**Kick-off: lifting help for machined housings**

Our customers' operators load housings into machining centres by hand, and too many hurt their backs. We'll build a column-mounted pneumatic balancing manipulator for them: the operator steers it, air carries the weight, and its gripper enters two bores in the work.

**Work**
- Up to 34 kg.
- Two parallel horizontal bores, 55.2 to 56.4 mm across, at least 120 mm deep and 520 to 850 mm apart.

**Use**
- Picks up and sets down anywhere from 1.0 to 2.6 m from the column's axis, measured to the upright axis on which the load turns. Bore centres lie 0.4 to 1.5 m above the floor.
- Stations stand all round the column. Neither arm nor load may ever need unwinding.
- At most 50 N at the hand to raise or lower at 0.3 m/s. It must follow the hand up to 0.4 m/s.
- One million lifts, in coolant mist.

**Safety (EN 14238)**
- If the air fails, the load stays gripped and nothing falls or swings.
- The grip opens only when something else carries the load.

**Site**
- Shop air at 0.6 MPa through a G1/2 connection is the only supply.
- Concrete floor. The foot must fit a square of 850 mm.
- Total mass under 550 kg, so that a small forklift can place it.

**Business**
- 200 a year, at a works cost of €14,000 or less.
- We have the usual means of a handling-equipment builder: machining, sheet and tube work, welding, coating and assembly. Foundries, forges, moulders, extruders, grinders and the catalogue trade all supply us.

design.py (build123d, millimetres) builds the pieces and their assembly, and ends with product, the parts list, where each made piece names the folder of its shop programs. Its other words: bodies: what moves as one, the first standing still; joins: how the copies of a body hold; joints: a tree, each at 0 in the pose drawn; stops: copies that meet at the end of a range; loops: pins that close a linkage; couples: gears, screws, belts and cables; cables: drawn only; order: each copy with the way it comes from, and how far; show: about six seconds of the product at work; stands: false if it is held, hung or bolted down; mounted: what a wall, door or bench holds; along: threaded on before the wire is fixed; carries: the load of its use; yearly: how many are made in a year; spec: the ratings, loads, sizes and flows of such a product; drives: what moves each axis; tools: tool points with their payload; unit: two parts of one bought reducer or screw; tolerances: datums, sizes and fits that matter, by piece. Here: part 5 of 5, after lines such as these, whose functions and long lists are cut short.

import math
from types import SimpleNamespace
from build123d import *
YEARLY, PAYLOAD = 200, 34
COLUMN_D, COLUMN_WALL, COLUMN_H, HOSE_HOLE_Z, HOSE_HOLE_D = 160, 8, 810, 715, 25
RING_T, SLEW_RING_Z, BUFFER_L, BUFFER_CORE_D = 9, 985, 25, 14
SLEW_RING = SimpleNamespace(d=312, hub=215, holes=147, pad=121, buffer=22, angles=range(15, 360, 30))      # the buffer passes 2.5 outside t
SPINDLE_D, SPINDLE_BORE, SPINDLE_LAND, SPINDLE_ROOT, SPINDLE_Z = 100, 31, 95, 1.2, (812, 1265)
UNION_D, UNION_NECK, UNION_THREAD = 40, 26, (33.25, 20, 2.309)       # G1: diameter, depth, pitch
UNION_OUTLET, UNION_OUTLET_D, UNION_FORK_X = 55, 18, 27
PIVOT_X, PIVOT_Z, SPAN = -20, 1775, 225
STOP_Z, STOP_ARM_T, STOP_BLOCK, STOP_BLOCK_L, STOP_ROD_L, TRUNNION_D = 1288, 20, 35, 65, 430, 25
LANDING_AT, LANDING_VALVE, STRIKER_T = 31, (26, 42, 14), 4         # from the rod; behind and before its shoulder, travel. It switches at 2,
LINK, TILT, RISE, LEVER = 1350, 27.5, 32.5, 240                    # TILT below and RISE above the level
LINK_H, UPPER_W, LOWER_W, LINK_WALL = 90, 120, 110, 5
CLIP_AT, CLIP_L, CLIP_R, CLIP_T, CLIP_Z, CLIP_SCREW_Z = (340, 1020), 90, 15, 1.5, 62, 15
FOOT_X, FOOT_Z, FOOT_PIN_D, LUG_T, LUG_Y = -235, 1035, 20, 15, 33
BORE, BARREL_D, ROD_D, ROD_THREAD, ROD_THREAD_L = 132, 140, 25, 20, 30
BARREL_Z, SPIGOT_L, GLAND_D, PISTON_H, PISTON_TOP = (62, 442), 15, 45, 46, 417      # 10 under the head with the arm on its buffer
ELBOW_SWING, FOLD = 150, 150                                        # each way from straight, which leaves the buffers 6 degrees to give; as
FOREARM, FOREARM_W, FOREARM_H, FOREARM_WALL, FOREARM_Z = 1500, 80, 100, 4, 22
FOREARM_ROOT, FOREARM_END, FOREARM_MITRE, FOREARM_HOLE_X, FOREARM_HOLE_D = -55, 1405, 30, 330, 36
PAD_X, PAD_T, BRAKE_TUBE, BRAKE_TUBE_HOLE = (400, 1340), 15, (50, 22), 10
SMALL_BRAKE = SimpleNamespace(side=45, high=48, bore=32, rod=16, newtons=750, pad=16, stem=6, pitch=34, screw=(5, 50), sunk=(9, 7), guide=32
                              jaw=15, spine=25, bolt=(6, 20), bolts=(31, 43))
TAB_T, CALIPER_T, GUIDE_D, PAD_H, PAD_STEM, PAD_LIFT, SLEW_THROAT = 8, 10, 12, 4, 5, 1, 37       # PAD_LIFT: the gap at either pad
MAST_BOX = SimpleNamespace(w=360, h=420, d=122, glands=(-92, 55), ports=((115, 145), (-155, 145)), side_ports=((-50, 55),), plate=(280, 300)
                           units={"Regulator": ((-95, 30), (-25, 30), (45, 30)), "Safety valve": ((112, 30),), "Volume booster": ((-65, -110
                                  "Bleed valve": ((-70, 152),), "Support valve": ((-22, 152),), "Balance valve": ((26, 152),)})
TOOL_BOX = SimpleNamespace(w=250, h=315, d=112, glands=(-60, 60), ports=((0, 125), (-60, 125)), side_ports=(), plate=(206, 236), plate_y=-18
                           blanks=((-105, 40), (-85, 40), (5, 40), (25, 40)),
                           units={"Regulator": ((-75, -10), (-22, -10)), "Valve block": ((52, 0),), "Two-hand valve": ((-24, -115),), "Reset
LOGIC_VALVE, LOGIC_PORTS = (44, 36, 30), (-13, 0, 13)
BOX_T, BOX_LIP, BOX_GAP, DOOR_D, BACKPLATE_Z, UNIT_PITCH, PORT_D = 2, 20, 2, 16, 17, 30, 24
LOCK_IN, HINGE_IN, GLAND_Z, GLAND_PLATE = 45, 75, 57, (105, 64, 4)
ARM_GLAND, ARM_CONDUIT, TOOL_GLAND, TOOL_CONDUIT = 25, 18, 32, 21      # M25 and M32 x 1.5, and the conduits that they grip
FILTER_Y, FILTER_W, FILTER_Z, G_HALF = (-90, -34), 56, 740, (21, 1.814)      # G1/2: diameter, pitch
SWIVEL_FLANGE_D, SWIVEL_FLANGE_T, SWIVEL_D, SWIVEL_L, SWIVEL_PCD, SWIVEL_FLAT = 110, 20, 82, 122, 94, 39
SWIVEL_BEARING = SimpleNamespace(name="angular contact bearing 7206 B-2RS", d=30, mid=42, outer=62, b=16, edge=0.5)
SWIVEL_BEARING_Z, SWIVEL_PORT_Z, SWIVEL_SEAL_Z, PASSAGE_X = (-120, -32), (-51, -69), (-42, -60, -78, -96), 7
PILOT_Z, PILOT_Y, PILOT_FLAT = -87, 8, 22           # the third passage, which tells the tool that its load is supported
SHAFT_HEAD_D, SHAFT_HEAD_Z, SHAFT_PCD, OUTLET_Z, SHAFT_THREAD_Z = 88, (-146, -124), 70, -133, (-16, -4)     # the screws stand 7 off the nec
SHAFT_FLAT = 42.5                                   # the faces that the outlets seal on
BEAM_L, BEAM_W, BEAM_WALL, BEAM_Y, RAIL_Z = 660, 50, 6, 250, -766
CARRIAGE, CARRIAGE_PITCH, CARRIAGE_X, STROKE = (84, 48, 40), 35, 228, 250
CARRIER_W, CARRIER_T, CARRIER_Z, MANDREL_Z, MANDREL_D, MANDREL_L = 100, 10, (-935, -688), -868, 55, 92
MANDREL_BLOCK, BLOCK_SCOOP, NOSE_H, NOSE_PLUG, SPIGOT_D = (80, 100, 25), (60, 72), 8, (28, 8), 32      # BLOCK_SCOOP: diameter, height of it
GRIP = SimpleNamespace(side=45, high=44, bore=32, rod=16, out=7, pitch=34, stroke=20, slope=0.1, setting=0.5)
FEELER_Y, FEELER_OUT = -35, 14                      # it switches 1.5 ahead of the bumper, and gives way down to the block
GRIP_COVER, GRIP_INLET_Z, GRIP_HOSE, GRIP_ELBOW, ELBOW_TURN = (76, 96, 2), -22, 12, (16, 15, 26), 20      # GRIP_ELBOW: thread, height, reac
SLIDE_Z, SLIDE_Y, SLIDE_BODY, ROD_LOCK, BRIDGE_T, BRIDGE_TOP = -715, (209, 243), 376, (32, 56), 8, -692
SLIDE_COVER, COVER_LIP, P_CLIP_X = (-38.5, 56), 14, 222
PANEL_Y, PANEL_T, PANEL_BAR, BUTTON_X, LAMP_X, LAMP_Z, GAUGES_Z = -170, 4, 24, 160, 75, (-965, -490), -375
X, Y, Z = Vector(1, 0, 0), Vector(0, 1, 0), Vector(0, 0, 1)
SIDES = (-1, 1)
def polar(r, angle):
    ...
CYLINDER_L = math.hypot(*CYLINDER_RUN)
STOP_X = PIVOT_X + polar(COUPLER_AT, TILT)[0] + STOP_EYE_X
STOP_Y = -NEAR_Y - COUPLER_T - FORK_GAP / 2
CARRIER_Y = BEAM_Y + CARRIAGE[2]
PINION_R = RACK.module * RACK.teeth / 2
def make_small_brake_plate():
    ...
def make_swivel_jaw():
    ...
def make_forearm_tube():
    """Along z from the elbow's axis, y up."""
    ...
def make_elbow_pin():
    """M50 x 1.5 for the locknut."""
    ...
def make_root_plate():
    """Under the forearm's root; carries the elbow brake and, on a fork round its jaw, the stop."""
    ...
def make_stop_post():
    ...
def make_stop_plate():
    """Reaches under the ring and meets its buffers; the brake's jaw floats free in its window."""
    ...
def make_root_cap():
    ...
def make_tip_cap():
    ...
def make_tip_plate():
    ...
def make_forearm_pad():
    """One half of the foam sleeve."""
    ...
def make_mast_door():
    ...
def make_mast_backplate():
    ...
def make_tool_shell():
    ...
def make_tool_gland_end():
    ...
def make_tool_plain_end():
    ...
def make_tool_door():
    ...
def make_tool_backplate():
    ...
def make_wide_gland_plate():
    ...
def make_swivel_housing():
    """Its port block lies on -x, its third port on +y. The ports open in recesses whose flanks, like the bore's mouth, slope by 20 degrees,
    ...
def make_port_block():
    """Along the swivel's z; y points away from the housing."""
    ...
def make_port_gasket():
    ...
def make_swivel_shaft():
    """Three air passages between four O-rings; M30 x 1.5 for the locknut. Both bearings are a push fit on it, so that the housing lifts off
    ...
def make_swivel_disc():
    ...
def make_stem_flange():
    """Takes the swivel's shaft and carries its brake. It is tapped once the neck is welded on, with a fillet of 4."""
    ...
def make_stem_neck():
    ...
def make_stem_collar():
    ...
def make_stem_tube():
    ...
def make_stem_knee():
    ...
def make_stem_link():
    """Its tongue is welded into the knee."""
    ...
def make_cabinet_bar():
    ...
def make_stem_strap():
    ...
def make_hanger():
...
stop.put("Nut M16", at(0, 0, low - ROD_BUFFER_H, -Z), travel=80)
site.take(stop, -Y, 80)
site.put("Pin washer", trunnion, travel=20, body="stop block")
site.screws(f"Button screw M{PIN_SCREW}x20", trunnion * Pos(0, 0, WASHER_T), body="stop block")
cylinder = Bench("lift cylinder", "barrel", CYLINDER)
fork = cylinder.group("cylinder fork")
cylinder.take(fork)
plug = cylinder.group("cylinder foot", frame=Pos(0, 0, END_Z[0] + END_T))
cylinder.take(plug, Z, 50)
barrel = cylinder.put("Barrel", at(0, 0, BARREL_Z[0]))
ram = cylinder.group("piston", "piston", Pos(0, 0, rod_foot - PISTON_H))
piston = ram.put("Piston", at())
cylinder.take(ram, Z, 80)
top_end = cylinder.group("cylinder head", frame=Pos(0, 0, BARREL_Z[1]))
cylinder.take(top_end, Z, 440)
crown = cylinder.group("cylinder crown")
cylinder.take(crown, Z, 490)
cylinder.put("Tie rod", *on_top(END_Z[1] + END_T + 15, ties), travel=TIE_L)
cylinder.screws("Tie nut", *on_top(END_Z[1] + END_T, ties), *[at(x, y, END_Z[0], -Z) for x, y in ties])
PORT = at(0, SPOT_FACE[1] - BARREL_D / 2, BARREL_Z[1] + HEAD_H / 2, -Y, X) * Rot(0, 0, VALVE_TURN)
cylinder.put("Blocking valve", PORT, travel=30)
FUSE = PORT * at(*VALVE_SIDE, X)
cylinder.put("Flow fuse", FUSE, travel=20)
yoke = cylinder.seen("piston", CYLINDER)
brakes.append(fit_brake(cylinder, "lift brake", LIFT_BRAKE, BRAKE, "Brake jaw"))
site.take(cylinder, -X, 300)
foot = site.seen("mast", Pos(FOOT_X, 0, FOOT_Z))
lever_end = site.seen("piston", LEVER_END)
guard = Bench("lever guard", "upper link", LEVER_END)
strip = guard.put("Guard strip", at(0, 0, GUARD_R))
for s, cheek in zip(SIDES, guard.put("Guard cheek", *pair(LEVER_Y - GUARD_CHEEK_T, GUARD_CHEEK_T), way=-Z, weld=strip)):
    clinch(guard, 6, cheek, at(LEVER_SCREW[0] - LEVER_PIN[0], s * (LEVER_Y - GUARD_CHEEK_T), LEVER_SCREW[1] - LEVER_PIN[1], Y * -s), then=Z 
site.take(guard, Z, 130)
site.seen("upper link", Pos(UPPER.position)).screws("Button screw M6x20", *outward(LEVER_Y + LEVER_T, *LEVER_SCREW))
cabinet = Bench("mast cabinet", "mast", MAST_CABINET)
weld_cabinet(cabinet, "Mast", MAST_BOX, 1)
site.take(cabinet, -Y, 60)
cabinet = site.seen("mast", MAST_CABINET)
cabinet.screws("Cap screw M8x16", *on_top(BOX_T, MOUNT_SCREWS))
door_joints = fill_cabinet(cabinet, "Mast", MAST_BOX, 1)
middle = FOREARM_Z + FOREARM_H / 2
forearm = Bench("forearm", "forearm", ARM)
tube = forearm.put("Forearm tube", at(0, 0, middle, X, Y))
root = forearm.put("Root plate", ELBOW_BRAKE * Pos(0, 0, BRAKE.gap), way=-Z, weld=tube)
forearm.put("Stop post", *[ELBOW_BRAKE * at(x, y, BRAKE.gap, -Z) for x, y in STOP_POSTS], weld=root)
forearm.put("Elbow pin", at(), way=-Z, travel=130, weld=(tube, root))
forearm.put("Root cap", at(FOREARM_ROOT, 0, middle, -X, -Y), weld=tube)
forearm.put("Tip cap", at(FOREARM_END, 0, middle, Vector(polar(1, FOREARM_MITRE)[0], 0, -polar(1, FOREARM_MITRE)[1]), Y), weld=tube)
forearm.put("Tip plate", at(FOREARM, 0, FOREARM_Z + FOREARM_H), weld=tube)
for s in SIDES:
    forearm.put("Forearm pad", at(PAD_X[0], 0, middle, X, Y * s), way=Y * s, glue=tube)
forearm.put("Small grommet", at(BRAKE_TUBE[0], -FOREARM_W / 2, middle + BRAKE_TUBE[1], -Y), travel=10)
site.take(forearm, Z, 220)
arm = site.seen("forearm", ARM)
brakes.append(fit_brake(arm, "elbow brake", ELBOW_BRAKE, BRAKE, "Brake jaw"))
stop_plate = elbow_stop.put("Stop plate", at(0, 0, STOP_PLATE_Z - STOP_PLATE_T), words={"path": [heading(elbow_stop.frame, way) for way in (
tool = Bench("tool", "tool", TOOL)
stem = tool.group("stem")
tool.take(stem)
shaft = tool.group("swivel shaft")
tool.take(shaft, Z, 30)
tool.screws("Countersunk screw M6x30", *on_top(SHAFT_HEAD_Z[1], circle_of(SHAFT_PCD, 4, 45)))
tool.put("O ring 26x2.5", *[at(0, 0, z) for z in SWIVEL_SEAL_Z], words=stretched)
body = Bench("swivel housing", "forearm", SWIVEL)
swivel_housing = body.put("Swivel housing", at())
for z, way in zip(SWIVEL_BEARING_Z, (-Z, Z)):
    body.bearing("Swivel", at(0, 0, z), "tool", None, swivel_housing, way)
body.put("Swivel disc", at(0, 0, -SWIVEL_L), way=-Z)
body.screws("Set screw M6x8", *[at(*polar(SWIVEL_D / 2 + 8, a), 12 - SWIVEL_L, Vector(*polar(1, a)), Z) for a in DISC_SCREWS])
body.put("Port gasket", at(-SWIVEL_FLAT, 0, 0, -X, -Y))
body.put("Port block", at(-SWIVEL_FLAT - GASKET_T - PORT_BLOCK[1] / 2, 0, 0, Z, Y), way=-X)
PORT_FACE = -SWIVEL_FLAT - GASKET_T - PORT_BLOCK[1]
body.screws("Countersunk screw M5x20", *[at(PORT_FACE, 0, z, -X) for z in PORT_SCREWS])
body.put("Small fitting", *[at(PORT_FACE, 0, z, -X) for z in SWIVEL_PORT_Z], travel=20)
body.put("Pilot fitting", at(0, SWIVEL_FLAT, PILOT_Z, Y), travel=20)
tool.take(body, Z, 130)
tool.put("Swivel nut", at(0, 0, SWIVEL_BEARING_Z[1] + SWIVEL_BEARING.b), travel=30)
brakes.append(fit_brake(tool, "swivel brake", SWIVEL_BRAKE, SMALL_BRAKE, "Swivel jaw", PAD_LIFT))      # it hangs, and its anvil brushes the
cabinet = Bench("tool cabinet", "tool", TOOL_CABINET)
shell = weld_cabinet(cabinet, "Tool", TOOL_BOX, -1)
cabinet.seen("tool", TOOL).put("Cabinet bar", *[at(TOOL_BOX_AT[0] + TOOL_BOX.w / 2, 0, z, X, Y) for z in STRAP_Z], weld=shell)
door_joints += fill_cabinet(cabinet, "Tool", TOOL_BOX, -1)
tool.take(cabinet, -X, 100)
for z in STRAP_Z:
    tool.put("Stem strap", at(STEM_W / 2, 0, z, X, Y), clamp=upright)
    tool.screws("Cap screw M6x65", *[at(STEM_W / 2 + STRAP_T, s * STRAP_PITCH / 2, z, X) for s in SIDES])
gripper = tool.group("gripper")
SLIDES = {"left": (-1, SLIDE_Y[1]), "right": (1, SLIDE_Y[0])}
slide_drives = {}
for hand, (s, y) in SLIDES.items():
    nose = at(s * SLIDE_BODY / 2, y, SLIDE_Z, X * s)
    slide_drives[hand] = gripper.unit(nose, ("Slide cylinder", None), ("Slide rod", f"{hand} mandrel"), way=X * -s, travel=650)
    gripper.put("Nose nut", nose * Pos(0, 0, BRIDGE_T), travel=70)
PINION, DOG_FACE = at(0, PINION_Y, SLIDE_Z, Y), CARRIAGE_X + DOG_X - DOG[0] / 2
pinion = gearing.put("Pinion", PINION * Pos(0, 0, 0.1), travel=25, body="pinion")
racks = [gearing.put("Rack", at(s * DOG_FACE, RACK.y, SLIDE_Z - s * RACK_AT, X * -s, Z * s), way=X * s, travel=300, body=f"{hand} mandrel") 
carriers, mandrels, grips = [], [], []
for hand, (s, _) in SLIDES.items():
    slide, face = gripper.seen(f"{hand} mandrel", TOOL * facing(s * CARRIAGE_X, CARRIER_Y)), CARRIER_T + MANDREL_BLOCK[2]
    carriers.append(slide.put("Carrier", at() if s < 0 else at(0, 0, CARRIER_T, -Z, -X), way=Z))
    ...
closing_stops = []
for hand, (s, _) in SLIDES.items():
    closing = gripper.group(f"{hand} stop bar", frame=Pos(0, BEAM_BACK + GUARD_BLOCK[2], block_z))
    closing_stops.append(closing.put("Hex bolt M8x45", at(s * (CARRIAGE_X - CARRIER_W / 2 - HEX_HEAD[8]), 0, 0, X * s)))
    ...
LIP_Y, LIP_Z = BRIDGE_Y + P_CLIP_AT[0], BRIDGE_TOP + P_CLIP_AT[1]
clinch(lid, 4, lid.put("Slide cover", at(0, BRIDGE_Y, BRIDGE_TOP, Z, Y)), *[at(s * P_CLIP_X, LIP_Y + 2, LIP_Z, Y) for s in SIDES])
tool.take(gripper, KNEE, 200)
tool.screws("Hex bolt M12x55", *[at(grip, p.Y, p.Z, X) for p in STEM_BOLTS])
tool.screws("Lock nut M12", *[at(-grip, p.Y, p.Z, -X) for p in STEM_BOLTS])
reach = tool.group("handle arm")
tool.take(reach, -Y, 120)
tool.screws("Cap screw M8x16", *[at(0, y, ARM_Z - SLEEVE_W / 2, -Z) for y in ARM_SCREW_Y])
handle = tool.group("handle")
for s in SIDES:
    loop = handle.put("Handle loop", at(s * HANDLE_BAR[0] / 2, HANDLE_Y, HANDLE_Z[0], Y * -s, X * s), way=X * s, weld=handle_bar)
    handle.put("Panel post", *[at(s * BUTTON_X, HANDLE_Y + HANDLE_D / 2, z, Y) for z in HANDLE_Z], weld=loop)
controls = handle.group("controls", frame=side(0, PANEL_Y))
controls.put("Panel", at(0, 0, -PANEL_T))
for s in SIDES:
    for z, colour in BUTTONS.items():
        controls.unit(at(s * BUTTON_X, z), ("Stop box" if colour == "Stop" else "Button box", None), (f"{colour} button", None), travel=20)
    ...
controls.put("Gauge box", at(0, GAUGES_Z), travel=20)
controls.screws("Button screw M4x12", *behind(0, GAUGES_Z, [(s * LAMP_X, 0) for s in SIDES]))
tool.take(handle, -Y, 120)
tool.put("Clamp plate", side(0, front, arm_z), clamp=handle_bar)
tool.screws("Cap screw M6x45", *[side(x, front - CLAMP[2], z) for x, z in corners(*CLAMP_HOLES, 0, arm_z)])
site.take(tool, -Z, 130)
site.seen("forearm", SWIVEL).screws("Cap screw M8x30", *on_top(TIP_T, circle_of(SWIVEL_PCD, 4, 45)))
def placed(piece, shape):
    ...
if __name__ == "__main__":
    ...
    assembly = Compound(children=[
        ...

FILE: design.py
        *placed("Wide gland plate", make_wide_gland_plate()),  # Wide gland plate
        *placed("Button screw M4x8", make_button_screw(4, 8)),  # Button screw M4x8
        *placed("Gland", make_gland()),  # Gland
        *placed("Wide gland", make_wide_gland()),  # Wide gland
        *placed("Grommet", make_grommet()),  # Grommet
        *placed("Mast backplate", make_mast_backplate()),  # Mast backplate
        *placed("Regulator", make_regulator()),  # Regulator
        *placed("Cap screw M5x10", make_cap_screw(5, 10)),  # Cap screw M5x10
        *placed("Safety valve", make_safety_valve()),  # Safety valve
        *placed("Volume booster", make_volume_booster()),  # Volume booster
        *placed("Valve block", make_valve_block()),  # Valve block
        *placed("Bleed valve", make_logic_valve()),  # Bleed valve
        *placed("Support valve", make_logic_valve()),  # Support valve
        *placed("Balance valve", make_logic_valve()),  # Balance valve
        *placed("Two-hand valve", make_logic_valve()),  # Two-hand valve
        *placed("Reset valve", make_logic_valve()),  # Reset valve
        *placed("Gauge", make_gauge()),  # Gauge
        *placed("Button screw M6x12", make_button_screw(6, 12)),  # Button screw M6x12
        *placed("Mast door", make_mast_door()),  # Mast door
        *placed("Lock body", make_lock_body()),  # Lock body
        *placed("Lock insert", make_lock_insert()),  # Lock insert
        *placed("Lock ring", make_lock_ring()),  # Lock ring
        *placed("Lock cam", make_lock_cam()),  # Lock cam
        *placed("Fixed leaf", make_fixed_leaf()),  # Fixed leaf
        *placed("Door leaf", make_door_leaf()),  # Door leaf
        *placed("Forearm tube", make_forearm_tube()),  # Forearm tube
        *placed("Root plate", make_root_plate()),  # Root plate
        *placed("Stop post", make_stop_post()),  # Stop post
        *placed("Elbow pin", make_elbow_pin()),  # Elbow pin
        *placed("Root cap", make_root_cap()),  # Root cap
        *placed("Tip cap", make_tip_cap()),  # Tip cap
        *placed("Tip plate", make_tip_plate()),  # Tip plate
        *placed("Forearm pad", make_forearm_pad()),  # Forearm pad
        *placed("Small grommet", make_small_grommet()),  # Small grommet
        *placed("Elbow nut", make_elbow_nut()),  # Elbow nut
        *placed("Stop plate", make_stop_plate()),  # Stop plate
        *placed("Cap screw M12x45", make_cap_screw(12, 45)),  # Cap screw M12x45
        *placed("Stem tube", make_stem_tube()),  # Stem tube
        *placed("Stem knee", make_stem_knee()),  # Stem knee
        *placed("Stem link", make_stem_link()),  # Stem link
        *placed("Stem collar", make_stem_collar()),  # Stem collar
        *placed("Stem neck", make_stem_neck()),  # Stem neck
        *placed("Stem flange", make_stem_flange()),  # Stem flange
        *placed("Button screw M6x8", make_button_screw(6, 8)),  # Button screw M6x8
        *placed("Swivel shaft", make_swivel_shaft()),  # Swivel shaft
        *placed("Plug", make_plug()),  # Plug
        *placed("Fitting", make_fitting()),  # Fitting
        *placed("Small plug", make_small_plug()),  # Small plug
        *placed("Pilot fitting", make_pilot_fitting()),  # Pilot fitting
        *placed("Countersunk screw M6x30", make_countersunk_screw(6, 30)),  # Countersunk screw M6x30
        *placed("Swivel inner ring", inner_ring(SWIVEL_BEARING)),  # Swivel inner ring
        *placed("Swivel outer ring", outer_ring(SWIVEL_BEARING)),  # Swivel outer ring
        *placed("O ring 26x2.5", make_o_ring(26, 2.5)),  # O ring 26x2.5
        *placed("Swivel housing", make_swivel_housing()),  # Swivel housing
        *placed("Swivel disc", make_swivel_disc()),  # Swivel disc
        *placed("Set screw M6x8", make_set_screw(6, 8)),  # Set screw M6x8
        *placed("Port gasket", make_port_gasket()),  # Port gasket
        *placed("Port block", make_port_block()),  # Port block
        *placed("Countersunk screw M5x20", make_countersunk_screw(5, 20)),  # Countersunk screw M5x20
        *placed("Small fitting", make_small_fitting()),  # Small fitting
        *placed("Swivel nut", make_swivel_nut()),  # Swivel nut
        *placed("Small brake cylinder", brake_cylinder(SMALL_BRAKE)),  # Small brake cylinder
        *placed("Small brake piston", brake_piston(SMALL_BRAKE)),  # Small brake piston
        *placed("Small brake pad", brake_pad(SMALL_BRAKE)),  # Small brake pad
        *placed("Small brake plate", make_small_brake_plate()),  # Small brake plate
        *placed("Cap screw M5x50", make_cap_screw(5, 50)),  # Cap screw M5x50
        *placed("Swivel jaw", make_swivel_jaw()),  # Swivel jaw
        *placed("Cap screw M6x20", make_cap_screw(6, 20)),  # Cap screw M6x20
        *placed("Tool shell", make_tool_shell()),  # Tool shell
        *placed("Tool gland end", make_tool_gland_end()),  # Tool gland end
        *placed("Tool plain end", make_tool_plain_end()),  # Tool plain end
        *placed("Cabinet bar", make_cabinet_bar()),  # Cabinet bar
        *placed("Tool backplate", make_tool_backplate()),  # Tool backplate
        *placed("Tool door", make_tool_door()),  # Tool door
        *placed("Stem strap", make_stem_strap()),  # Stem strap
        *placed("Cap screw M6x65", make_cap_screw(6, 65)),  # Cap screw M6x65
        *placed("Beam", make_beam()),  # Beam
        *placed("Hanger", make_hanger()),  # Hanger
        *placed("Handle sleeve", make_handle_sleeve()),  # Handle sleeve
        *placed("Bridge", make_bridge()),  # Bridge
        *placed("Beam plug", make_beam_plug()),  # Beam plug
        *placed("Slide cylinder", make_slide_cylinder()),  # Slide cylinder
        *placed("Slide rod", make_slide_rod()),  # Slide rod
        *placed("Nose nut", make_nose_nut()),  # Nose nut
        *placed("Rod nut", make_rod_nut()),  # Rod nut
        *placed("Rod coupling", make_rod_coupling()),  # Rod coupling
        *placed("Dog", make_dog()),  # Dog
        *placed("Rail", make_rail()),  # Rail
        *placed("Carriage", make_carriage()),  # Carriage
        *placed("Rail end", make_rail_end()),  # Rail end
        *placed("Bumper", make_bumper()),  # Bumper
        *placed("Button screw M8x10", make_button_screw(8, 10)),  # Button screw M8x10
        *placed("Rack box", make_rack_box()),  # Rack box
        *placed("Rack bush", make_rack_bush()),  # Rack bush
        *placed("Pinion", make_pinion()),  # Pinion
        *placed("Pinion pin", make_pinion_pin()),  # Pinion pin
        *placed("Rack", make_rack()),  # Rack
        *placed("Cap screw M5x30", make_cap_screw(5, 30)),  # Cap screw M5x30
        *placed("Carrier", make_carrier()),  # Carrier
        *placed("Cap screw M6x16", make_cap_screw(6, 16)),  # Cap screw M6x16
        *placed("Cap screw M5x20", make_cap_screw(5, 20)),  # Cap screw M5x20
        *placed("Mandrel block", make_mandrel_block()),  # Mandrel block
        *placed("Mandrel", make_mandrel()),  # Mandrel
        *placed("Mandrel nose", make_mandrel_nose()),  # Mandrel nose
        *placed("Countersunk screw M6x35", make_countersunk_screw(6, 35)),  # Countersunk screw M6x35
        *placed("Pusher", make_pusher()),  # Pusher
        *placed("Pusher bush", make_pusher_bush()),  # Pusher bush
        *placed("Grip jaw", make_grip_jaw()),  # Grip jaw
        *placed("O ring 17x2.5", make_o_ring(17, 2.5)),  # O ring 17x2.5
        *placed("Slant pin", make_slant_pin()),  # Slant pin
        *placed("Plunger", make_plunger()),  # Plunger
        *placed("Part sensor", make_part_sensor()),  # Part sensor
        *placed("Feeler", make_feeler()),  # Feeler
        *placed("Grip cylinder", make_grip_cylinder()),  # Grip cylinder
        *placed("Grip piston", make_grip_piston()),  # Grip piston
        *placed("Grip cover", make_grip_cover()),  # Grip cover
        *placed("Hose elbow", make_hose_elbow()),  # Hose elbow
        *placed("Elbow lock nut", make_elbow_lock_nut()),  # Elbow lock nut
        *placed("Cap screw M5x55", make_cap_screw(5, 55)),  # Cap screw M5x55
        *placed("Cap screw M6x45", make_cap_screw(6, 45)),  # Cap screw M6x45
        *placed("Skid", make_skid()),  # Skid
        *placed("Button screw M5x12", make_button_screw(5, 12)),  # Button screw M5x12
        *placed("Guard block", make_guard_block()),  # Guard block
        *placed("Cap screw M6x40", make_cap_screw(6, 40)),  # Cap screw M6x40
        *placed("Nut M8", make_nut(8)),  # Nut M8
        *placed("Stop bar", make_stop_bar()),  # Stop bar
        *placed("Slide cover", make_slide_cover()),  # Slide cover
        *placed("P clip", make_p_clip()),  # P clip
        *placed("Front guard", make_front_guard()),  # Front guard
        *placed("Hex bolt M12x55", make_hex_bolt(12, 55)),  # Hex bolt M12x55
        *placed("Handle arm", make_handle_arm()),  # Handle arm
        *placed("Nut bar", make_nut_bar()),  # Nut bar
        *placed("Arm plate", make_arm_plate()),  # Arm plate
        *placed("Handle bar", make_handle_bar()),  # Handle bar
        *placed("Handle loop", make_handle_loop()),  # Handle loop
        *placed("Panel post", make_panel_post()),  # Panel post
        *placed("Bar plug", make_bar_plug()),  # Bar plug
        *placed("Panel", make_panel()),  # Panel
        *placed("Button box", make_button_box()),  # Button box
        *placed("Black button", make_mushroom()),  # Black button
        *placed("Button screw M4x12", make_button_screw(4, 12)),  # Button screw M4x12
        *placed("Red button", make_mushroom()),  # Red button
        *placed("Yellow button", make_mushroom()),  # Yellow button
        *placed("Stop box", make_button_box()),  # Stop box
        *placed("Stop button", make_mushroom()),  # Stop button
        *placed("Indicator box", make_indicator_box()),  # Indicator box
        *placed("Indicator", make_indicator()),  # Indicator
        *placed("Gauge box", make_gauge_box()),  # Gauge box
        *placed("Button screw M6x16", make_button_screw(6, 16)),  # Button screw M6x16
        *placed("Clamp plate", make_clamp_plate()),  # Clamp plate
        *placed("Cap screw M8x30", make_cap_screw(8, 30)),  # Cap screw M8x30
    ])


# ---------------------------------------------------------------- joints
def hinge(name, on, moves, frame, axis, **words):
    return {"name": name, "type": "hinge", "on": on, "moves": moves, "at": point(frame), "axis": heading(frame, axis), **words}


def slide(name, on, moves, frame, axis, **words):
    return {**hinge(name, on, moves, frame, axis, **words), "type": "slide"}


def loop(a, b, frame):
    return {"between": [a, b], "at": point(frame), "axis": [0, 1, 0]}


def stroke_at(lift):
    """How far the lift cylinder is drawn in when the links have risen by this angle."""
    x, z = polar(LEVER, 180 - TILT + lift)
    return round(CYLINDER_L - math.hypot(PIVOT_X + x - FOOT_X, PIVOT_Z + z - FOOT_Z), 2)


LIFT_STROKE = stroke_at(TILT + RISE)
joints = [
    hinge("slew", "base", "mast", Pos(0, 0, SLEW_RING_Z), Z),
    hinge("lift", "mast", "upper link", UPPER, -Y),
    hinge("head level", "upper link", "head", HEAD, Y),
    hinge("elbow", "head", "forearm", ELBOW, Z, range=[-ELBOW_SWING - FOLD, ELBOW_SWING - FOLD]),
    hinge("swivel", "forearm", "tool", TOOL, Z),
    hinge("lower pivot", "mast", "lower link", LOWER, -Y),
    hinge("coupler pivot", "upper link", "coupler", COUPLER, Y),
    hinge("cylinder foot", "mast", "barrel", CYLINDER, Y),
    slide("stroke", "barrel", "piston", CYLINDER, -Z, range=[0, LIFT_STROKE]),
    hinge("stop swivel", "mast", "stop block", Pos(STOP_X, STOP_Y, STOP_Z), Y),
    slide("stop slide", "stop block", "stop rod", Pos(STOP_X, STOP_Y, STOP_Z), Z),
    *[slide(f"{hand} mandrel", "tool", f"{hand} mandrel", TOOL * Pos(s * CARRIAGE_X, BEAM_Y, RAIL_Z), X * s, range=[0, STROKE]) for hand, (s, _) in SLIDES.items()],
    hinge("pinion", "tool", "pinion", TOOL * PINION, -Z),
    *[slide(f"{g.hand} grip", g.on, f"{g.hand} pusher", g.frame, Z, range=[0, GRIP.stroke]) for g in grips],
    *[slide(f"{g.hand} jaw", g.on, f"{g.hand} jaw", g.frame * Pos(JAW_EYE), -Y) for g in grips],
    *[slide(f"{g.hand} feeler", g.on, f"{g.hand} feeler", g.frame * Pos(0, FEELER_Y, 0), -Z, range=[0, FEELER_OUT], holds_by="load") for g in grips],
    *[slide(b.body, b.on, b.body, b.frame, Z, range=[-b.lifted, PAD_LIFT - b.lifted], holds_by="load") for b in brakes],
    *[slide(b.name, b.body, f"{b.name} piston", b.frame, -Z, range=[0, 2 * PAD_LIFT], after={b.body: PAD_LIFT - b.lifted}) for b in brakes],
    hinge("inlet valve", "base", "inlet valve", VALVE * Pos(0, 0, 29), X, range=[0, 90], holds_by=inlet_valve),
    *door_joints]

WORKING, HIGHEST = 0.8, 0.9     # MPa
bore_area = lambda bore, rod=0: math.pi / 4 * (bore ** 2 - rod ** 2)
air_drive = lambda joint, by, area, speed, rated=WORKING, peak=HIGHEST: {"joint": joint, "by": by, "rated": round(rated * area), "peak": round(peak * area), "speed": speed}
RACK_TRAVEL = math.radians(PINION_R)        # mm a degree


# ---------------------------------------------------------------- air hoses
def via(body, frame, *stations):
    """Points of a hose on one body: x, y, z and, where it matters, its direction."""
    return [[body, point(frame, *station[:3]), heading(frame, Vector(station[3]).normalized()) if station[3:] else None] for station in stations]


def hose(d, *runs):
    through = [station for run in runs for station in run]
    for before, here, after in zip(through, through[1:], through[2:]):
        a, b, c = (Vector(station[1]) for station in (before, here, after))
        here[2] = here[2] or xyz(((b - a) / (b - a).length ** 2 + (c - b) / (c - b).length ** 2).normalized())
    return {"d": d, "finish": "black rubber", "through": through}


on_base, on_mast = (lambda *stations, body=body: via(body, Location(), *stations) for body in ("base", "mast"))
in_mast_box, in_tool_box = (lambda *stations, where=where: via(*where, *stations) for where in (("mast", MAST_CABINET), ("tool", TOOL_CABINET)))
on_forearm, on_tool = (lambda *stations, where=where: via(*where, *stations) for where in (("forearm", ARM), ("tool", TOOL)))
brake_port = lambda b: via(b.body, b.frame * Pos(0, 0, b.top), *[(*brake_port_at(b.size, out), -Y) for out in (16, 10)])
gland_way = lambda box, x, s: [(x, s * (box.h / 2 + out), GLAND_Z, Y * s) for out in (-12, 40)]
BOOSTER_X, FILTER_X, VALVE_Z, PANEL_HOSE_Y = AIR.position.X, FILTERS.position.X - FILTER_OUT, BACKPLATE_Z + BOX_T + 25, PANEL_Y - CONTROL_D / 2
(SUPPLY_PORT, BRAKE_PORT), (LEFT_PORT, RIGHT_PORT) = MAST_BOX.ports, TOOL_BOX.ports
CLIP_Y = CLIP_R - LOWER_W / 2
CONDUIT_END, SLIDE_TEE = (1330, 0, 50, X), (-58, 122, -668, (0, 3, -1))
LOGIC_Z = BACKPLATE_Z + BOX_T + LOGIC_VALVE[2]
logic_port = lambda box, name, k, way=Z: (box.units[f"{name} valve"][0][0] + LOGIC_PORTS[k], box.units[f"{name} valve"][0][1] + 8, LOGIC_Z, way)
back_port = lambda u, v: [(BRAKE_PORT[0] + 4 * u, BRAKE_PORT[1] + 4 * v, z, -Z) for z in (30, -8)]       # four tubes share this grommet

supply = [
    hose(10, on_base((FILTER_X, FILTER_Y[1] + FILTER_W / 2 + FILTER_TEE, FILTER_Z, Y), (FILTER_X, 58, 790, Z), (-262, 25, 838), (BOOSTER_X, 0, 792, -Z), (BOOSTER_X, 0, 782, -Z))),
    hose(4, on_base((FILTER_X, FILTER_Y[1] + (FILTER_W + FILTER_TEE) / 2, FILTER_Z - 16, -Z), (FILTER_X, 15, 665), (-255, 58, 618, X)), via("base", DUMP * Pos(DUMP_PILOT), (0, 0, 0, -Y))),
    hose(12, via("base", DUMP, (0, 0, DUMP_L, Z)), on_base((-172, 0, 546, X), (-128, 0, 590, Z), (-128, 0, 668, Z), (-81, 0, HOSE_HOLE_Z, X), (-47, 0, HOSE_HOLE_Z, X), (0, 0, 762, Z),
                     (0, 0, SPINDLE_Z[0] - HOSE_FITTING_H, Z))),
    hose(12, on_mast((34, 0, SPINDLE_Z[1] + UNION_NECK + UNION_OUTLET, X), (120, -86, 1350, -Y)), in_mast_box((*SUPPLY_PORT, 0, Z), (112, 100, VALVE_Z, -Y), (112, 77, VALVE_Z, -Y))),
    hose(10, in_mast_box((112, -17, VALVE_Z, -Y), (108, -40, VALVE_Z, (-1, -3, 0)))),
    hose(10, in_mast_box((22, -105, 41, -X), (-13, -110, 41, -X)))]
balance = [
    *[hose(4, in_mast_box((x, -7, VALVE_Z, -Y), (x + 30, -48, z, X), (22, -48, z, X))) for x, z in ((-107, 26), (-83, 62), (-37, 36), (-13, 50))],
    *[hose(4, in_mast_box((x, -7, VALVE_Z, -Y), (x, -40, VALVE_Z, -Y))) for x in (33, 57)],
    hose(4, in_mast_box((40, -100, 71, Z), (-5, -105, 124, -X), (-45, -110, 124, -X), (-65, -110, 101, -Z))),
    hose(14, in_mast_box((-117, -110, 41, -X), (-165, -62, 48, Y), (-160, 40, GLAND_Z, Y), *gland_way(MAST_BOX, MAST_BOX.glands[0], 1)),
         on_mast((-105, -134, 1523)), via("barrel", CYLINDER * FUSE, (0, 0, FUSE_L, -Z))),
    hose(4, in_mast_box((45, -75, 71, Z), (5, -25, 104), (-130, 100, 95), *back_port(-1, -1)),
         on_mast((-200, -115, 1360), (-232, -190, 1445)), via("barrel", CYLINDER * PORT, (0, 0, 90, -Z), (0, 0, 80, -Z)))]
interlock = [
    hose(6, in_mast_box(logic_port(MAST_BOX, "Bleed", 0), (-118, 160, 84, -X), *back_port(-1, 1)), on_mast((-200, -95, 1385)),
         via("barrel", CYLINDER * PORT * Pos(GAUGE_PORT), (0, -20, 0, Y), (0, 0, 0, Y))),
    *[hose(3, in_mast_box(logic_port(MAST_BOX, a, 2), logic_port(MAST_BOX, b, 0, -Z))) for a, b in (("Bleed", "Support"), ("Support", "Balance"))],
    *[hose(d, in_mast_box(logic_port(MAST_BOX, name, 1), (x, 125, 100), (x + 35, 0, 112), (end, -50, 71, -Z))) for name, d, x, end in (("Bleed", 4, 15, 62), ("Support", 8, 32, 78), ("Balance", 8, 49, 94))],
    hose(8, in_mast_box((108, -50, 55, X), (184, -50, 55, X)), via("stop block", Pos(STOP_X, STOP_Y - LANDING_AT, STOP_Z - STOP_BLOCK / 2), (0, 0, -LANDING_VALVE[0], Z))),
    *[hose(8, in_tool_box(logic_port(TOOL_BOX, name, 1), (x, -85, 98), (end, -50, 71, -Z))) for name, x, end in (("Two-hand", -5, 20), ("Reset", 40, 55))]]
to_tool = [
    *[hose(6, in_mast_box((108, y, 55, X), (x, y + 45, 75, Y), (x - 10, 70, 85), (MAST_BOX.glands[1] + dx, 196, GLAND_Z, Y))) for x, y, dx in ((150, -75, -3), (162, -100, 3))],
    hose(4, in_mast_box((108, -125, 55, X), (168, -80, 85, Y), (140, 70, 95), (MAST_BOX.glands[1], 196, GLAND_Z + 4.5, Y))),
    hose(4, in_mast_box((108, -150, 55, X), (172, -90, 30, Y), (160, 60, 70), (75, 150, 66), (MAST_BOX.glands[1], 196, GLAND_Z - 4.5, Y))),
    hose(ARM_CONDUIT, in_mast_box(*gland_way(MAST_BOX, MAST_BOX.glands[1], 1)), on_mast((-20, -203, 1560, -X), (-190, -215, 1485), (-262, -160, 1515), (-200, -90, 1585), (-100, -55, 1616)),
         via("lower link", LOWER, (120, CLIP_Y, 66, X), *[(x + s * CLIP_L / 2, CLIP_Y, CLIP_Z, X) for x in CLIP_AT for s in SIDES], (1220, -95, 45)),
         via("head", HEAD, (-20, -190, -290), (280, -160, -450), (425, 90, -370)), on_forearm((200, -40, -250), (FOREARM_HOLE_X, 0, FOREARM_Z + 2, (1, 0, 1)), (420, 0, 55, X), CONDUIT_END)),
    *[hose(6, on_forearm((CONDUIT_END[0], 0, CONDUIT_END[2] + dz, X), (1388, 0, 51 + 2 * dz), (FOREARM + PORT_FACE - 15, 0, FOREARM_Z + FOREARM_H + z, X))) for z, dz in zip(SWIVEL_PORT_Z, (3, -3))],
    hose(4, on_forearm((CONDUIT_END[0], 4.5, CONDUIT_END[2], X), (1390, 12, 42), (1478, 80, 35, X)), via("forearm", SWIVEL, (0, SWIVEL_FLAT + 15, PILOT_Z, -Y))),
    hose(8, on_tool((-SHAFT_FLAT - 15, 0, OUTLET_Z, -X), (-118, -66, -134), (-157, -118, -172, -Z)),
         in_tool_box(*[(LEFT_PORT[0] - 3, LEFT_PORT[1], z, Z) for z in (-24, 5)], (40, 65, 38, -Y))),
    hose(4, on_tool((0, SHAFT_FLAT + 15, OUTLET_Z, Y), (-40, 82, -140, -X), (-140, 20, -155), (-165, -92, -180, -Z)),
         in_tool_box(*[(LEFT_PORT[0] + 5, LEFT_PORT[1], z, Z) for z in (-10, 10)], (60, 65, 38, -Y))),
    hose(8, on_tool((SHAFT_FLAT + 15, 0, OUTLET_Z, X), (95, -45, -160), (55, -125, -230), (-55, -135, -225)),
         in_tool_box((RIGHT_PORT[0], RIGHT_PORT[1] - 5, -15, Z), (RIGHT_PORT[0], RIGHT_PORT[1] - 5, 5, Z), (-15, 112, 50), (20, 60, 55, -Y)))]
to_brakes = [
    hose(6, in_mast_box((60, -75, 71, Z), (20, -20, 108), (-115, 108, 100), *back_port(1, -1)),
         on_mast((-103, -50, 1300, Y), (-103, 80, 1300, Y), (-103, SLEW_RING.pad, 1255, -Z), (-103, 138, 1125, -Z)), brake_port(brakes[0])),
    hose(6, in_mast_box((75, -75, 71, Z), (35, -15, 112), (-105, 122, 106), *back_port(1, 1)),
         on_mast((-135, -85, 1420)), via("barrel", CYLINDER, (124, -108, 465, Z), (128, -80, 494, Y)), brake_port(brakes[1])),
    hose(4, on_forearm((420, -12, 62, -X), (120, 0, middle + BRAKE_TUBE[1], -X), *[(BRAKE_TUBE[0], out - FOREARM_W / 2, middle + BRAKE_TUBE[1], -Y) for out in (10, -8)], (-85, -92, 102, -X)),
         brake_port(brakes[2])),
    hose(4, in_tool_box((25, 65, 28, Y), (-25, 132, 30), (RIGHT_PORT[0], RIGHT_PORT[1] + 5, 0, -Z), (-78, 145, -30)), brake_port(brakes[3]))]
controls = [
    *[hose(4, in_tool_box((x + 12 * s, -47, VALVE_Z, -Y), ((x + 12 * s + end) / 2, y, z, X), (end, -65, z, Y)))
      for x, y, z, ends in ((-75, -88, 25, (46, 38)), (-22, -86, 35, (30, 22))) for s, end in zip(SIDES, ends)],
    hose(8, in_tool_box((35, -60, GLAND_Z, -Y), (10, -85, GLAND_Z, -X), (-35, -85, GLAND_Z, -X), (-60, -110, GLAND_Z, -Y), gland_way(TOOL_BOX, TOOL_BOX.glands[0], -1)[0])),
    hose(TOOL_CONDUIT, in_tool_box(*gland_way(TOOL_BOX, TOOL_BOX.glands[0], -1)), on_tool((-85, 0, -625), (-30, -45, -700), (35, -100, -620), (45, -105, -465, Z), (45, PANEL_Y, -399, -Y))),
    hose(TOOL_CONDUIT, in_tool_box((TOOL_BOX.glands[1], -64, GLAND_Z, -Y), *gland_way(TOOL_BOX, TOOL_BOX.glands[1], -1)), on_tool((-180, 8, -600), (-95, 45, -640), SLIDE_TEE))]

for s in SIDES:
    controls += [hose(14, on_tool(*[(s * x, PANEL_HOSE_Y, z, way) for x, z, way in run])) for run in (
        ((120, -395, X * s), (146, -421, -Z), (146, -503.5, -Z)), ((BUTTON_X, -612.5, -Z), (BUTTON_X, -773.5, -Z)),
        ((BUTTON_X - 14, -938.5, -Z), (117.5, -967, X * -s)), ((LAMP_X, -410, -Z), (LAMP_X, -465, -Z)))]
    branch = [SLIDE_TEE, (-5, 166, -674, X)] if s > 0 else [SLIDE_TEE]
    gripped, clip = grips[s > 0], (LIP_Y - P_CLIP_T - GRIP_HOSE / 2, LIP_Z - P_CLIP_DROP)
    controls += [hose(4, on_tool(*branch, (s * 70, 156, -708), (s * 102, 168, -724), (s * 118, SLIDE_Y[0] - 13.5, SLIDE_Z - 3, Y))),
                 hose(4, on_tool(*branch, (s * 62, 160, -716), (s * 85, SLIDE_Y[0] - 4, -735, Y), (s * 85, SLIDE_Y[1] - 6, -727, (0, 1, 1)))),
                 hose(4, on_tool(*branch, (s * 80, 156, -708), *([(138, 166, -728), (160, SLIDE_Y[0] - ROD_LOCK[0] / 2, SLIDE_Z - 3, Y)] if s > 0 else
                                                                 [(-135, 172, -732), (-160, SLIDE_Y[0], -735, Y), (-160, SLIDE_Y[1] - 7, -729.5, (0, 1, 1))]))),
                 # From its clip the hose rolls in a loop of 360, which spans 280 with the slide right out.
                 hose(GRIP_HOSE, on_tool(*branch, (s * 125, 172, -708), (s * (P_CLIP_X - 6), *clip, X * s), (s * (P_CLIP_X + 6), *clip, X * s)),
                      via(gripped.on, TOOL, (s * 320, 170, -718, X * s), (s * 368, 166, -764, -Z), (s * 320, 170, -810, X * -s)),
                      via(gripped.on, gripped.inlet, *[(GRIP_ELBOW[2] + out, 0, GRIP_ELBOW[1], -X) for out in (6, 0)])),
                 *[hose(4, via(gripped.on, gripped.back, (0, GRIP_COVER[1] / 2 - 4, GRIP_INLET_Z, -Y), (0, GRIP.side / 2, GRIP_INLET_Z + dz, -Y))) for dz in (-9, 9)],
                 hose(4, via(gripped.on, gripped.back, (0, GRIP_COVER[1] / 2 - 4, GRIP_INLET_Z, -Y), (15, 29, -24, X), (29, 10, -28, -Y), (24, -30, -36), (0, FEELER_Y, -SENSOR_BACK, Z)))]

product = {
    "name": "Column-mounted pneumatic balancing manipulator",
    "yearly": YEARLY,
    "pieces": PIECES,
    "bodies": BODIES,
    "joins": JOINS,
    "joints": joints,
    "loops": [loop("lower link", "head", HEAD * Pos(0, 0, -SPAN)), loop("lower link", "coupler", COUPLER * Pos(0, 0, -SPAN)),
              loop("piston", "upper link", LEVER_END), loop("stop rod", "coupler", STOP_EYE),
              *[{"between": [f"{g.hand} pusher", f"{g.hand} jaw"], "type": "slot", "at": point(g.frame, *JAW_EYE), "axis": heading(g.frame, X), "along": heading(g.frame, SLANT)} for g in grips]],
    "couples": [{"follows": "pinion", "drive": "left mandrel", "ratio": 1 / RACK_TRAVEL, "between": [pinion, racks[0]], "unit": True},
                {"follows": "right mandrel", "drive": "pinion", "ratio": RACK_TRAVEL, "between": [racks[1], pinion], "unit": True}],
    "stops": [{"joint": "stroke", "at": end, "between": [buffer, stop_block]} for end, buffer in zip((0, LIFT_STROKE), rod_buffers)]
    + [{"joint": "elbow", "at": s * ELBOW_SWING - FOLD, "between": [stop_plate, buffer]} for s, buffer in zip(SIDES, elbow_buffers)]
    + [{"joint": f"{hand} mandrel", "at": 0, "between": [carrier, bolt]} for hand, carrier, bolt in zip(SLIDES, carriers, closing_stops)],
    "drives": [{**air_drive("stroke", [barrel, piston], bore_area(BORE, ROD_D), 90), "brake": True},       # the blocking valve traps the air, and the lift brake holds the payload's worth
               *[{**air_drive(f"{hand} mandrel", by, bore_area(25, 10), 50), "brake": True} for hand, by in slide_drives.items()],
               *[air_drive(f"{g.hand} grip", g.unit, bore_area(GRIP.bore), 50, GRIP.setting, GRIP.setting) for g in grips],
               *[{"joint": b.name, "by": b.unit, "rated": b.size.newtons, "peak": b.size.newtons, "speed": 20} for b in brakes]],
    "tools": [{"on": "Beam-1", "at": point(TOOL, 0, CARRIER_Y + CARRIER_T + MANDREL_BLOCK[2] + MANDREL_L / 2, MANDREL_Z), "payload_kg": PAYLOAD}],
    # The yoke is a matched set: both plates are screwed to the crosshead, in line on a mandrel through their pin holes, and the dowel holes are reamed through plate
    # and crosshead at once. The plates' holes are then opened to a push fit, and the three are marked and plated with these holes plugged.
    "tolerances": {"together": [["Yoke plate", "Crosshead"], ["Brake blade", "Crosshead"]]},
    "carries": [{"on": mandrels, "newtons": round(PAYLOAD * 9.81)}],
    # The manipulator runs on air alone
    # Shop rail, 0.6 MPa, 1000 Nl/min at full lifting speed: venting ball valve G1/2 > filters > hose 10 > booster; tube 4 from the filters pilots the dump valve.
    # Boosted rail, 0.8 MPa, held under 0.9 by the relief valve: dump valve > hose 12 up the column > spindle's bore > rotary union > safety valve > mast valve block.
    # Lock-out, or shop air under 0.35 MPa: the dump valve vents all that lies behind the booster, and the safety valve shuts the blocking valve and sets the brakes.
    # Only the lift cylinder stays charged; its bleed screw lets the arm down on its buffer for service.
    # Lift cylinder: volume booster, piloted by the no-load or the load regulator (0.59 and 0.73 MPa, changed over in 1 s) > hose 14 > flow fuse > blocking valve
    # (pilot tube 4) > rod side; a silencer vents the other side. Nothing throttles this way: at 0.3 m/s it costs the hand 15 N.
    # Flow fuse: it shuts at 0.65 m/s of the tool, up or down, so that a burst hose or a lost load leaves the arm on trapped air.
    # Hose 6, braided, brings the cylinder's own pressure from the gauge port to the bleed, support and balance valves; sleeves 8 hold their tubes to the valve block.
    # Union nuts hold this hose, and the two tubes 3 between these valves, at both ends.
    # The hose lies behind blocking valve and flow fuse: if it is cut, the gauge port's orifice lets the arm sink only slowly.
    # Slew, lift and elbow brakes: third regulator (0.7 MPa) > mast valve block > one tube each. Air releases them; without it their springs set them.
    # Balance valve: the lift brake opens only once the cylinder has stood for 1 s within 0.04 MPa of the volume booster's pilot, and sets again if it leaves that band.
    # Conduit 18 along the arm: tool rail and signal line, tubes 6, and "supported", tube 4, to the swivel's three passages and the tool valve block; tube 4 to the elbow brake.
    # Signal line: 0.7 MPa asks for the load's pressure, 0.35 (first tool regulator) for the empty arm's, and 0 is stop. The mast takes a level once it has stood for 0.3 s.
    # STOP latches until it is twisted. Either STOP, or a failing supply, drops the reset valve, which feeds the signal line and all the tool's valves: the blocking valve
    # shuts, all brakes and rod locks set, and slides, GRIP and RELEASE are dead. It stays so, which parks the arm, until both STOPs are out and RUN is pressed.
    # RUN opens the blocking valve first, at the pressure that was latched; the balance valve lets the lift brake go when the cylinder has settled.
    # GRIP needs both feelers pressed, and sets the jaws at 0.5 MPa (second tool regulator); grip pressure and feelers together give GRIPPED and the load's pressure.
    # RELEASE takes both hands (two-hand valve). While it is held, the mast shuts the blocking valve and the bleed valve lets the cylinder down, with the lift brake open:
    # a hanging load keeps it at 0.73 MPa and sinks at 0.08 m/s. Only when something else carries the load or the arm does it fall to 0.61; the support valve then selects the
    # empty arm's pressure, opens the blocking valve again and gives "supported". The jaws go in, at 0.8 MPa, on both hands and "supported" together, and on nothing else.
    # Let go sooner, RELEASE leaves the load gripped and balanced. Without air the jaws stay wedged.
    # Before anything uses it, the support valve's signal passes the landing valve in the stop block, through two tubes 3 in a sleeve 8. Pressed, this valve cuts it,
    # 3 mm before the arm rests on its buffer, since a resting arm would read as supported.
    # Slides: OPEN and CLOSE jog them at 50 mm/s, 10 mm of pitch for a short tap. Between taps their 5/3 valve vents both sides and the rod locks stay open, so that the
    # mandrels' tapers, which catch 15 mm of pitch either way, draw them into line; GRIPPED sets the locks. Racks and pinion keep them even about the swivel.
    # Gripper: tool valve block > conduit 21 with ten tubes 4: two for both slide cylinders, one for their rod locks, two for each grip cylinder,
    # and a feed and two returns for the part sensors. Swivel brake: tube 4.
    # Buttons, indicators and gauges: conduit 21 (bore 16.5) with 21 tubes 3 to the handle, then sleeves 14 with eight at most.
    "cables": supply + balance + interlock + to_tool + to_brakes + controls,
    "order": GROUPS + site.steps,
    "show": [{"move": {"stroke": stroke_at(12), "elbow": -95, "swivel": -15, "left mandrel": 90}, "seconds": 1.8},
             {"move": {"left mandrel": 60}, "seconds": 0.6},
             {"move": {"left feeler": FEELER_OUT, "right feeler": FEELER_OUT, "left grip": 15, "right grip": 15}, "seconds": 0.4},
             {"move": {"stroke": stroke_at(55), "slew": -30, "elbow": -150}, "seconds": 2},
             {"move": {"stroke": stroke_at(25), "slew": -70, "elbow": -210, "swivel": 90}, "seconds": 2},
             {"move": {"left feeler": 0, "right feeler": 0, "left grip": 0, "right grip": 0}, "seconds": 0.4},
             {"move": {"left mandrel": 130}, "seconds": 1.4}],
    "stands": False,
    "mounted": ["Base plate-1"],
    "spec": {"grams": 465000,
             "mates": [["Ball valve-1", "G1/2"]],
             "loads": [{"in": barrel, "bar": 10 * HIGHEST}],
             "flows": [{"of": "air", "bar": 10 * HIGHEST, "in": point(CYLINDER * FUSE, 0, 0, FUSE_L - 3), "out": point(CYLINDER, 0, -38, PISTON_TOP), "bore": 8},
                       {"of": "air", "bar": 10 * HIGHEST, "in": [0, 0, SPINDLE_Z[0] - HOSE_FITTING_H + 3], "out": [31, 0, SPINDLE_Z[1] + UNION_NECK + UNION_OUTLET], "bore": 8},
                       *[{"of": "air", "bar": 10 * WORKING, "in": point(SWIVEL, PORT_FACE - 12, 0, z), "out": point(TOOL, s * (SHAFT_FLAT + 12), 0, OUTLET_Z), "bore": 3} for s, z in zip(SIDES, SWIVEL_PORT_Z)],
                       {"of": "air", "bar": 10 * WORKING, "in": point(SWIVEL, 0, SWIVEL_FLAT + 12, PILOT_Z), "out": point(TOOL, 0, SHAFT_FLAT + 12, OUTLET_Z), "bore": 3}]},
}
